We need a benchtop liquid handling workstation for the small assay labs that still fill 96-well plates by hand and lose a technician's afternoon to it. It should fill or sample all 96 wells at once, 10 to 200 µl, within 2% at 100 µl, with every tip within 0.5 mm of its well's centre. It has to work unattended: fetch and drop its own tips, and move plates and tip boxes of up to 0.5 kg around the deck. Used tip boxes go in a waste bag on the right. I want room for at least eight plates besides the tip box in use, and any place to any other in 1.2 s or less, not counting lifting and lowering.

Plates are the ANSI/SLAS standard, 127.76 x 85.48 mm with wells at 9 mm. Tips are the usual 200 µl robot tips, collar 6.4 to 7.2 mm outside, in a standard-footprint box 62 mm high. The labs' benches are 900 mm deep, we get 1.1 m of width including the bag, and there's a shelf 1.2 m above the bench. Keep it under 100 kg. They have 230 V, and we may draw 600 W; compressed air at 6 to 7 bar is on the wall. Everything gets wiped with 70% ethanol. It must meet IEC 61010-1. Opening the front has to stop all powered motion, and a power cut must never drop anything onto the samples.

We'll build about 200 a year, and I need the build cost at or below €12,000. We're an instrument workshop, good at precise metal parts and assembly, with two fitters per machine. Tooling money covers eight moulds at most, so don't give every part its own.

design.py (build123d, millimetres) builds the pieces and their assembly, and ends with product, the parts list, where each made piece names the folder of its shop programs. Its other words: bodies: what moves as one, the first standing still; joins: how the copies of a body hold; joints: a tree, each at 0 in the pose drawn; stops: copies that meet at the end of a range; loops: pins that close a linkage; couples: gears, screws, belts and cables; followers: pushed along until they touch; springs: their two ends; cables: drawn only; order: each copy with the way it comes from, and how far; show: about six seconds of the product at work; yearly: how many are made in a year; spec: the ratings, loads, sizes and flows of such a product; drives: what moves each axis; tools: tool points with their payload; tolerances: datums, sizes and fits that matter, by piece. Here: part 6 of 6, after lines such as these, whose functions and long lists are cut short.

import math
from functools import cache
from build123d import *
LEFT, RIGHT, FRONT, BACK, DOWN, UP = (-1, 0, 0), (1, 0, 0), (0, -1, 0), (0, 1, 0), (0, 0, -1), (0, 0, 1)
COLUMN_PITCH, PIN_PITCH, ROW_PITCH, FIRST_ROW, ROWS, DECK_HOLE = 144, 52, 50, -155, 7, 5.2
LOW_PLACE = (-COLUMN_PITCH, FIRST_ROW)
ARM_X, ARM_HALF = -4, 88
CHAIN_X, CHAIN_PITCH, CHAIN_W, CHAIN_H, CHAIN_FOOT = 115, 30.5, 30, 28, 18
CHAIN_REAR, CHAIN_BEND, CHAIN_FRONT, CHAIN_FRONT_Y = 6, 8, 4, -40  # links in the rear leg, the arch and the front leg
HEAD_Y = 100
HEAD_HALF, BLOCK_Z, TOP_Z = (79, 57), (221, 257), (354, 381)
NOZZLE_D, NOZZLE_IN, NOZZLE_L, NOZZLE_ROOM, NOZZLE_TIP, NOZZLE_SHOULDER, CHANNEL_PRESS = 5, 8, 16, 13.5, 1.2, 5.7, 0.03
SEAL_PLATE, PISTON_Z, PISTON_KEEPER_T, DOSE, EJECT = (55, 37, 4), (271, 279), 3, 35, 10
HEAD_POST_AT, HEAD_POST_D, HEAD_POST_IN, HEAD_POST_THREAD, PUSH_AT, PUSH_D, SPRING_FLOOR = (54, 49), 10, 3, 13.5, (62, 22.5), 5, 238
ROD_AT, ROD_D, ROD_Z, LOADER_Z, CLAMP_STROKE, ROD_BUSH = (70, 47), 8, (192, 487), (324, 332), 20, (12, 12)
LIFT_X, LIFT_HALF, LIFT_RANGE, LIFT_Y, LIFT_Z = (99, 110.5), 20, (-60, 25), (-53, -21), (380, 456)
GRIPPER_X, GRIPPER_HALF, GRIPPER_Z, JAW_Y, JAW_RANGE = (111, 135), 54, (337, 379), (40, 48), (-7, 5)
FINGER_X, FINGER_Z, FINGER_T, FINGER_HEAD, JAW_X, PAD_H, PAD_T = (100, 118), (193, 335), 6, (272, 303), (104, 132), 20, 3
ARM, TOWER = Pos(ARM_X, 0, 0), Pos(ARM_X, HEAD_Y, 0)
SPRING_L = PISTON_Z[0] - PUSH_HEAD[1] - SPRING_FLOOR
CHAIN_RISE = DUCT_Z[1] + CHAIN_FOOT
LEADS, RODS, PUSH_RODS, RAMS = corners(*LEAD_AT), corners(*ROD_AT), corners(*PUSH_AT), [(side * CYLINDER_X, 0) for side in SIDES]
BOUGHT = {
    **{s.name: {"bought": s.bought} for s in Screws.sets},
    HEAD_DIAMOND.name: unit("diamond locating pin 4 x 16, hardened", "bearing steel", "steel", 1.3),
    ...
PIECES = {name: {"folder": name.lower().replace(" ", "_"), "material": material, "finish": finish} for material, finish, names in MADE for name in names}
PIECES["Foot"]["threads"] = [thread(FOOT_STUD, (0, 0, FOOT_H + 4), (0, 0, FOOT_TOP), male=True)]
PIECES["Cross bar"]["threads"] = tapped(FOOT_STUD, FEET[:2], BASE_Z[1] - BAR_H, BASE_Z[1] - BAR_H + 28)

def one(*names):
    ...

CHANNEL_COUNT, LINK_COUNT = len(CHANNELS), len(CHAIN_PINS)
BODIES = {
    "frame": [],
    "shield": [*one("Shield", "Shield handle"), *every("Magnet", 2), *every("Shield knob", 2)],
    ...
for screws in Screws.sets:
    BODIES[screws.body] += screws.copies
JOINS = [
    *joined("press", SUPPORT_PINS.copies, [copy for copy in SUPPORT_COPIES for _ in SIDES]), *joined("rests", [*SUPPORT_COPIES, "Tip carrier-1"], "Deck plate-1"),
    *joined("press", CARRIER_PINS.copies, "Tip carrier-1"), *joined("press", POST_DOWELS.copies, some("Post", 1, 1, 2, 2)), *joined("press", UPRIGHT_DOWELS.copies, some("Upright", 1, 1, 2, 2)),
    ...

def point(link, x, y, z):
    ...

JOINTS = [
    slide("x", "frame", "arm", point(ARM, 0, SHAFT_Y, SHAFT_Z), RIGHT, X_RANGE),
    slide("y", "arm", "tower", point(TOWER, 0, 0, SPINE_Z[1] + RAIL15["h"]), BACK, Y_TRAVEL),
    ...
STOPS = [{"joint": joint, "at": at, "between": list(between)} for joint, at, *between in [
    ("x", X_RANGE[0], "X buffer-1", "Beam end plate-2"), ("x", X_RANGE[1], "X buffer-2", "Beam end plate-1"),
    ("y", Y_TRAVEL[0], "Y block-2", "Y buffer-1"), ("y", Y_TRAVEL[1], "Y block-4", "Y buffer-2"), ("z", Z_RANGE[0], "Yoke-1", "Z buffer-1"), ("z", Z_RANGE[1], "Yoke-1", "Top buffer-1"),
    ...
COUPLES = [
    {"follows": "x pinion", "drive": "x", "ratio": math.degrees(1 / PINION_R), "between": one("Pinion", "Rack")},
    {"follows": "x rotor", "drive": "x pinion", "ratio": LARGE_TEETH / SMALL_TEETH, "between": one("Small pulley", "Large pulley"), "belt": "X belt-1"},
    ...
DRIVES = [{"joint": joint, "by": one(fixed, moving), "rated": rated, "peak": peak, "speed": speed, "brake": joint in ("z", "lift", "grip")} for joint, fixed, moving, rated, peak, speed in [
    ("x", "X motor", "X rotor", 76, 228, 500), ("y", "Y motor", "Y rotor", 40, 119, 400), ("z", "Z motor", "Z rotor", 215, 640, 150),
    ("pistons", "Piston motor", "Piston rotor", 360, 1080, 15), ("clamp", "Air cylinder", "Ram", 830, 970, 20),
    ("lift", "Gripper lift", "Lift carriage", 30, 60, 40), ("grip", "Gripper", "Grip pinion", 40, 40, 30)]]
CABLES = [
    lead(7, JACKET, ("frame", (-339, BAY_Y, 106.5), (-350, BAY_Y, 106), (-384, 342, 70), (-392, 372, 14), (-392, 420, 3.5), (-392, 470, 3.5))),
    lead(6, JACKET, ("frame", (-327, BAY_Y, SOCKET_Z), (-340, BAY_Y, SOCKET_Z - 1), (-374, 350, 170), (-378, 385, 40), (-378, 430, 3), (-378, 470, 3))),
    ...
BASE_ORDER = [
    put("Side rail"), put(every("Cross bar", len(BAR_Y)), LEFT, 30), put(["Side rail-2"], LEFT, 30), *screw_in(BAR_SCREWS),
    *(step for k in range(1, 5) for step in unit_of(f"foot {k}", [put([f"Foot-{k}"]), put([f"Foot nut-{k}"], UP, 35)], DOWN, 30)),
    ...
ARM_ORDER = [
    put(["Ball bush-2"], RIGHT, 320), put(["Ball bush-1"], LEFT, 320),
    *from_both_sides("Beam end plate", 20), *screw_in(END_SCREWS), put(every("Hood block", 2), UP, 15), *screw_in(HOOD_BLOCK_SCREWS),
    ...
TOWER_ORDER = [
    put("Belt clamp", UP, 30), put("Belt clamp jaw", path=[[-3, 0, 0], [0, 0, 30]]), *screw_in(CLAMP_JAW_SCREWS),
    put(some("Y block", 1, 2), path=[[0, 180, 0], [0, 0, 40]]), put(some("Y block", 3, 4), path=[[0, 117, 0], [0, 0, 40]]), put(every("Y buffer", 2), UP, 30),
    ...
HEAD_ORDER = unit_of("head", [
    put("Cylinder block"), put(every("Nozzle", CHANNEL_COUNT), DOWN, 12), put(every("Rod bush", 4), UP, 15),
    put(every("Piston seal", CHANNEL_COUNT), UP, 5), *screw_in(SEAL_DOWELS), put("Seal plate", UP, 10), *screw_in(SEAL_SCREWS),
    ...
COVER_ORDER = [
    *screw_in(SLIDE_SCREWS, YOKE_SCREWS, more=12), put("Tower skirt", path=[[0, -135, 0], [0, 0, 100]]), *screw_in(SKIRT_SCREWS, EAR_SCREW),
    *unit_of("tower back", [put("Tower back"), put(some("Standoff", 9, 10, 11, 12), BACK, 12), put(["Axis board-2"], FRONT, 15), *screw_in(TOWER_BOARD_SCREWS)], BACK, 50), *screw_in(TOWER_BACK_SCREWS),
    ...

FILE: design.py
product = {
    "name": "Liquid handling workstation",
    "yearly": 200,
    "pieces": {**PIECES, **BOUGHT},
    "bodies": BODIES,
    "joins": JOINS,
    "joints": JOINTS,
    "stops": STOPS,
    "loops": [{"between": [f"link {LINK_COUNT}", "tower"], "at": point(TOWER, CHAIN_X, CHAIN_FRONT_Y, CHAIN_RISE), "axis": list(RIGHT)}],
    "couples": COUPLES,
    "followers": [{"joint": "stripper", "between": one("Push rod", "Piston plate"), "toward": 1}],
    "springs": [{"copy": f"Stripper spring-{k}", "from": ["head", point(TOWER, x, y, SPRING_FLOOR)], "to": ["stripper", point(TOWER, x, y, SPRING_FLOOR + SPRING_L)]} for k, (x, y) in enumerate(PUSH_RODS, 1)],
    "cables": CABLES,
    "drives": DRIVES,
    "tools": [{"on": "Cylinder block-1", "at": point(TOWER, 0, 0, BLOCK_Z[0] - NOZZLE_L), "payload_kg": 0.5},
              {"on": "Gripper-1", "at": point(TOWER, sum(FINGER_X) / 2, 0, FINGER_Z[0] + PAD_H / 2), "payload_kg": 0.5}],
    # These pairs are screwed together and squared, and their two dowel holes reamed through both.
    "tolerances": {"together": [["Upright", "Side rail"], ["Post", "Side rail"], ["Saddle", "Arm plate"], ["Arm plate", "Spine"], ["Mast", "Crown"]]},
    "order": [*BASE_ORDER, *ARM_ORDER, *TOWER_ORDER, *HEAD_ORDER, *COVER_ORDER],
    "spec": {"grams": 90000, "volts": 230, "watts": 600},
    "show": [
        {"move": {"z": 100, "clamp": CLAMP_STROKE, "lift": LIFT_RANGE[1]}, "seconds": 0.6},
        {"move": {"x": LOW_PLACE[0] - ARM_X, "y": FIRST_ROW - HEAD_Y}, "seconds": 0.8},
        {"move": {"z": 0}, "seconds": 0.5},
        {"move": {"pistons": DOSE}, "seconds": 0.7},
        {"move": {"z": 100}, "seconds": 0.5},
        {"move": {"x": COLUMN_PITCH - ARM_X, "y": -55, "grip": JAW_RANGE[1]}, "seconds": 0.8},
        {"move": {"z": 0}, "seconds": 0.5},
        {"move": {"pistons": -EJECT}, "seconds": 0.7},
        {"move": {"z": -LIFT_RANGE[0], "x": COLUMN_PITCH - sum(FINGER_X) / 2 - ARM_X, "pistons": 0}, "seconds": 0.6},
        {"move": {"lift": LIFT_RANGE[0]}, "seconds": 0.6},
        {"move": {"grip": -4}, "seconds": 0.3},
    ],
}
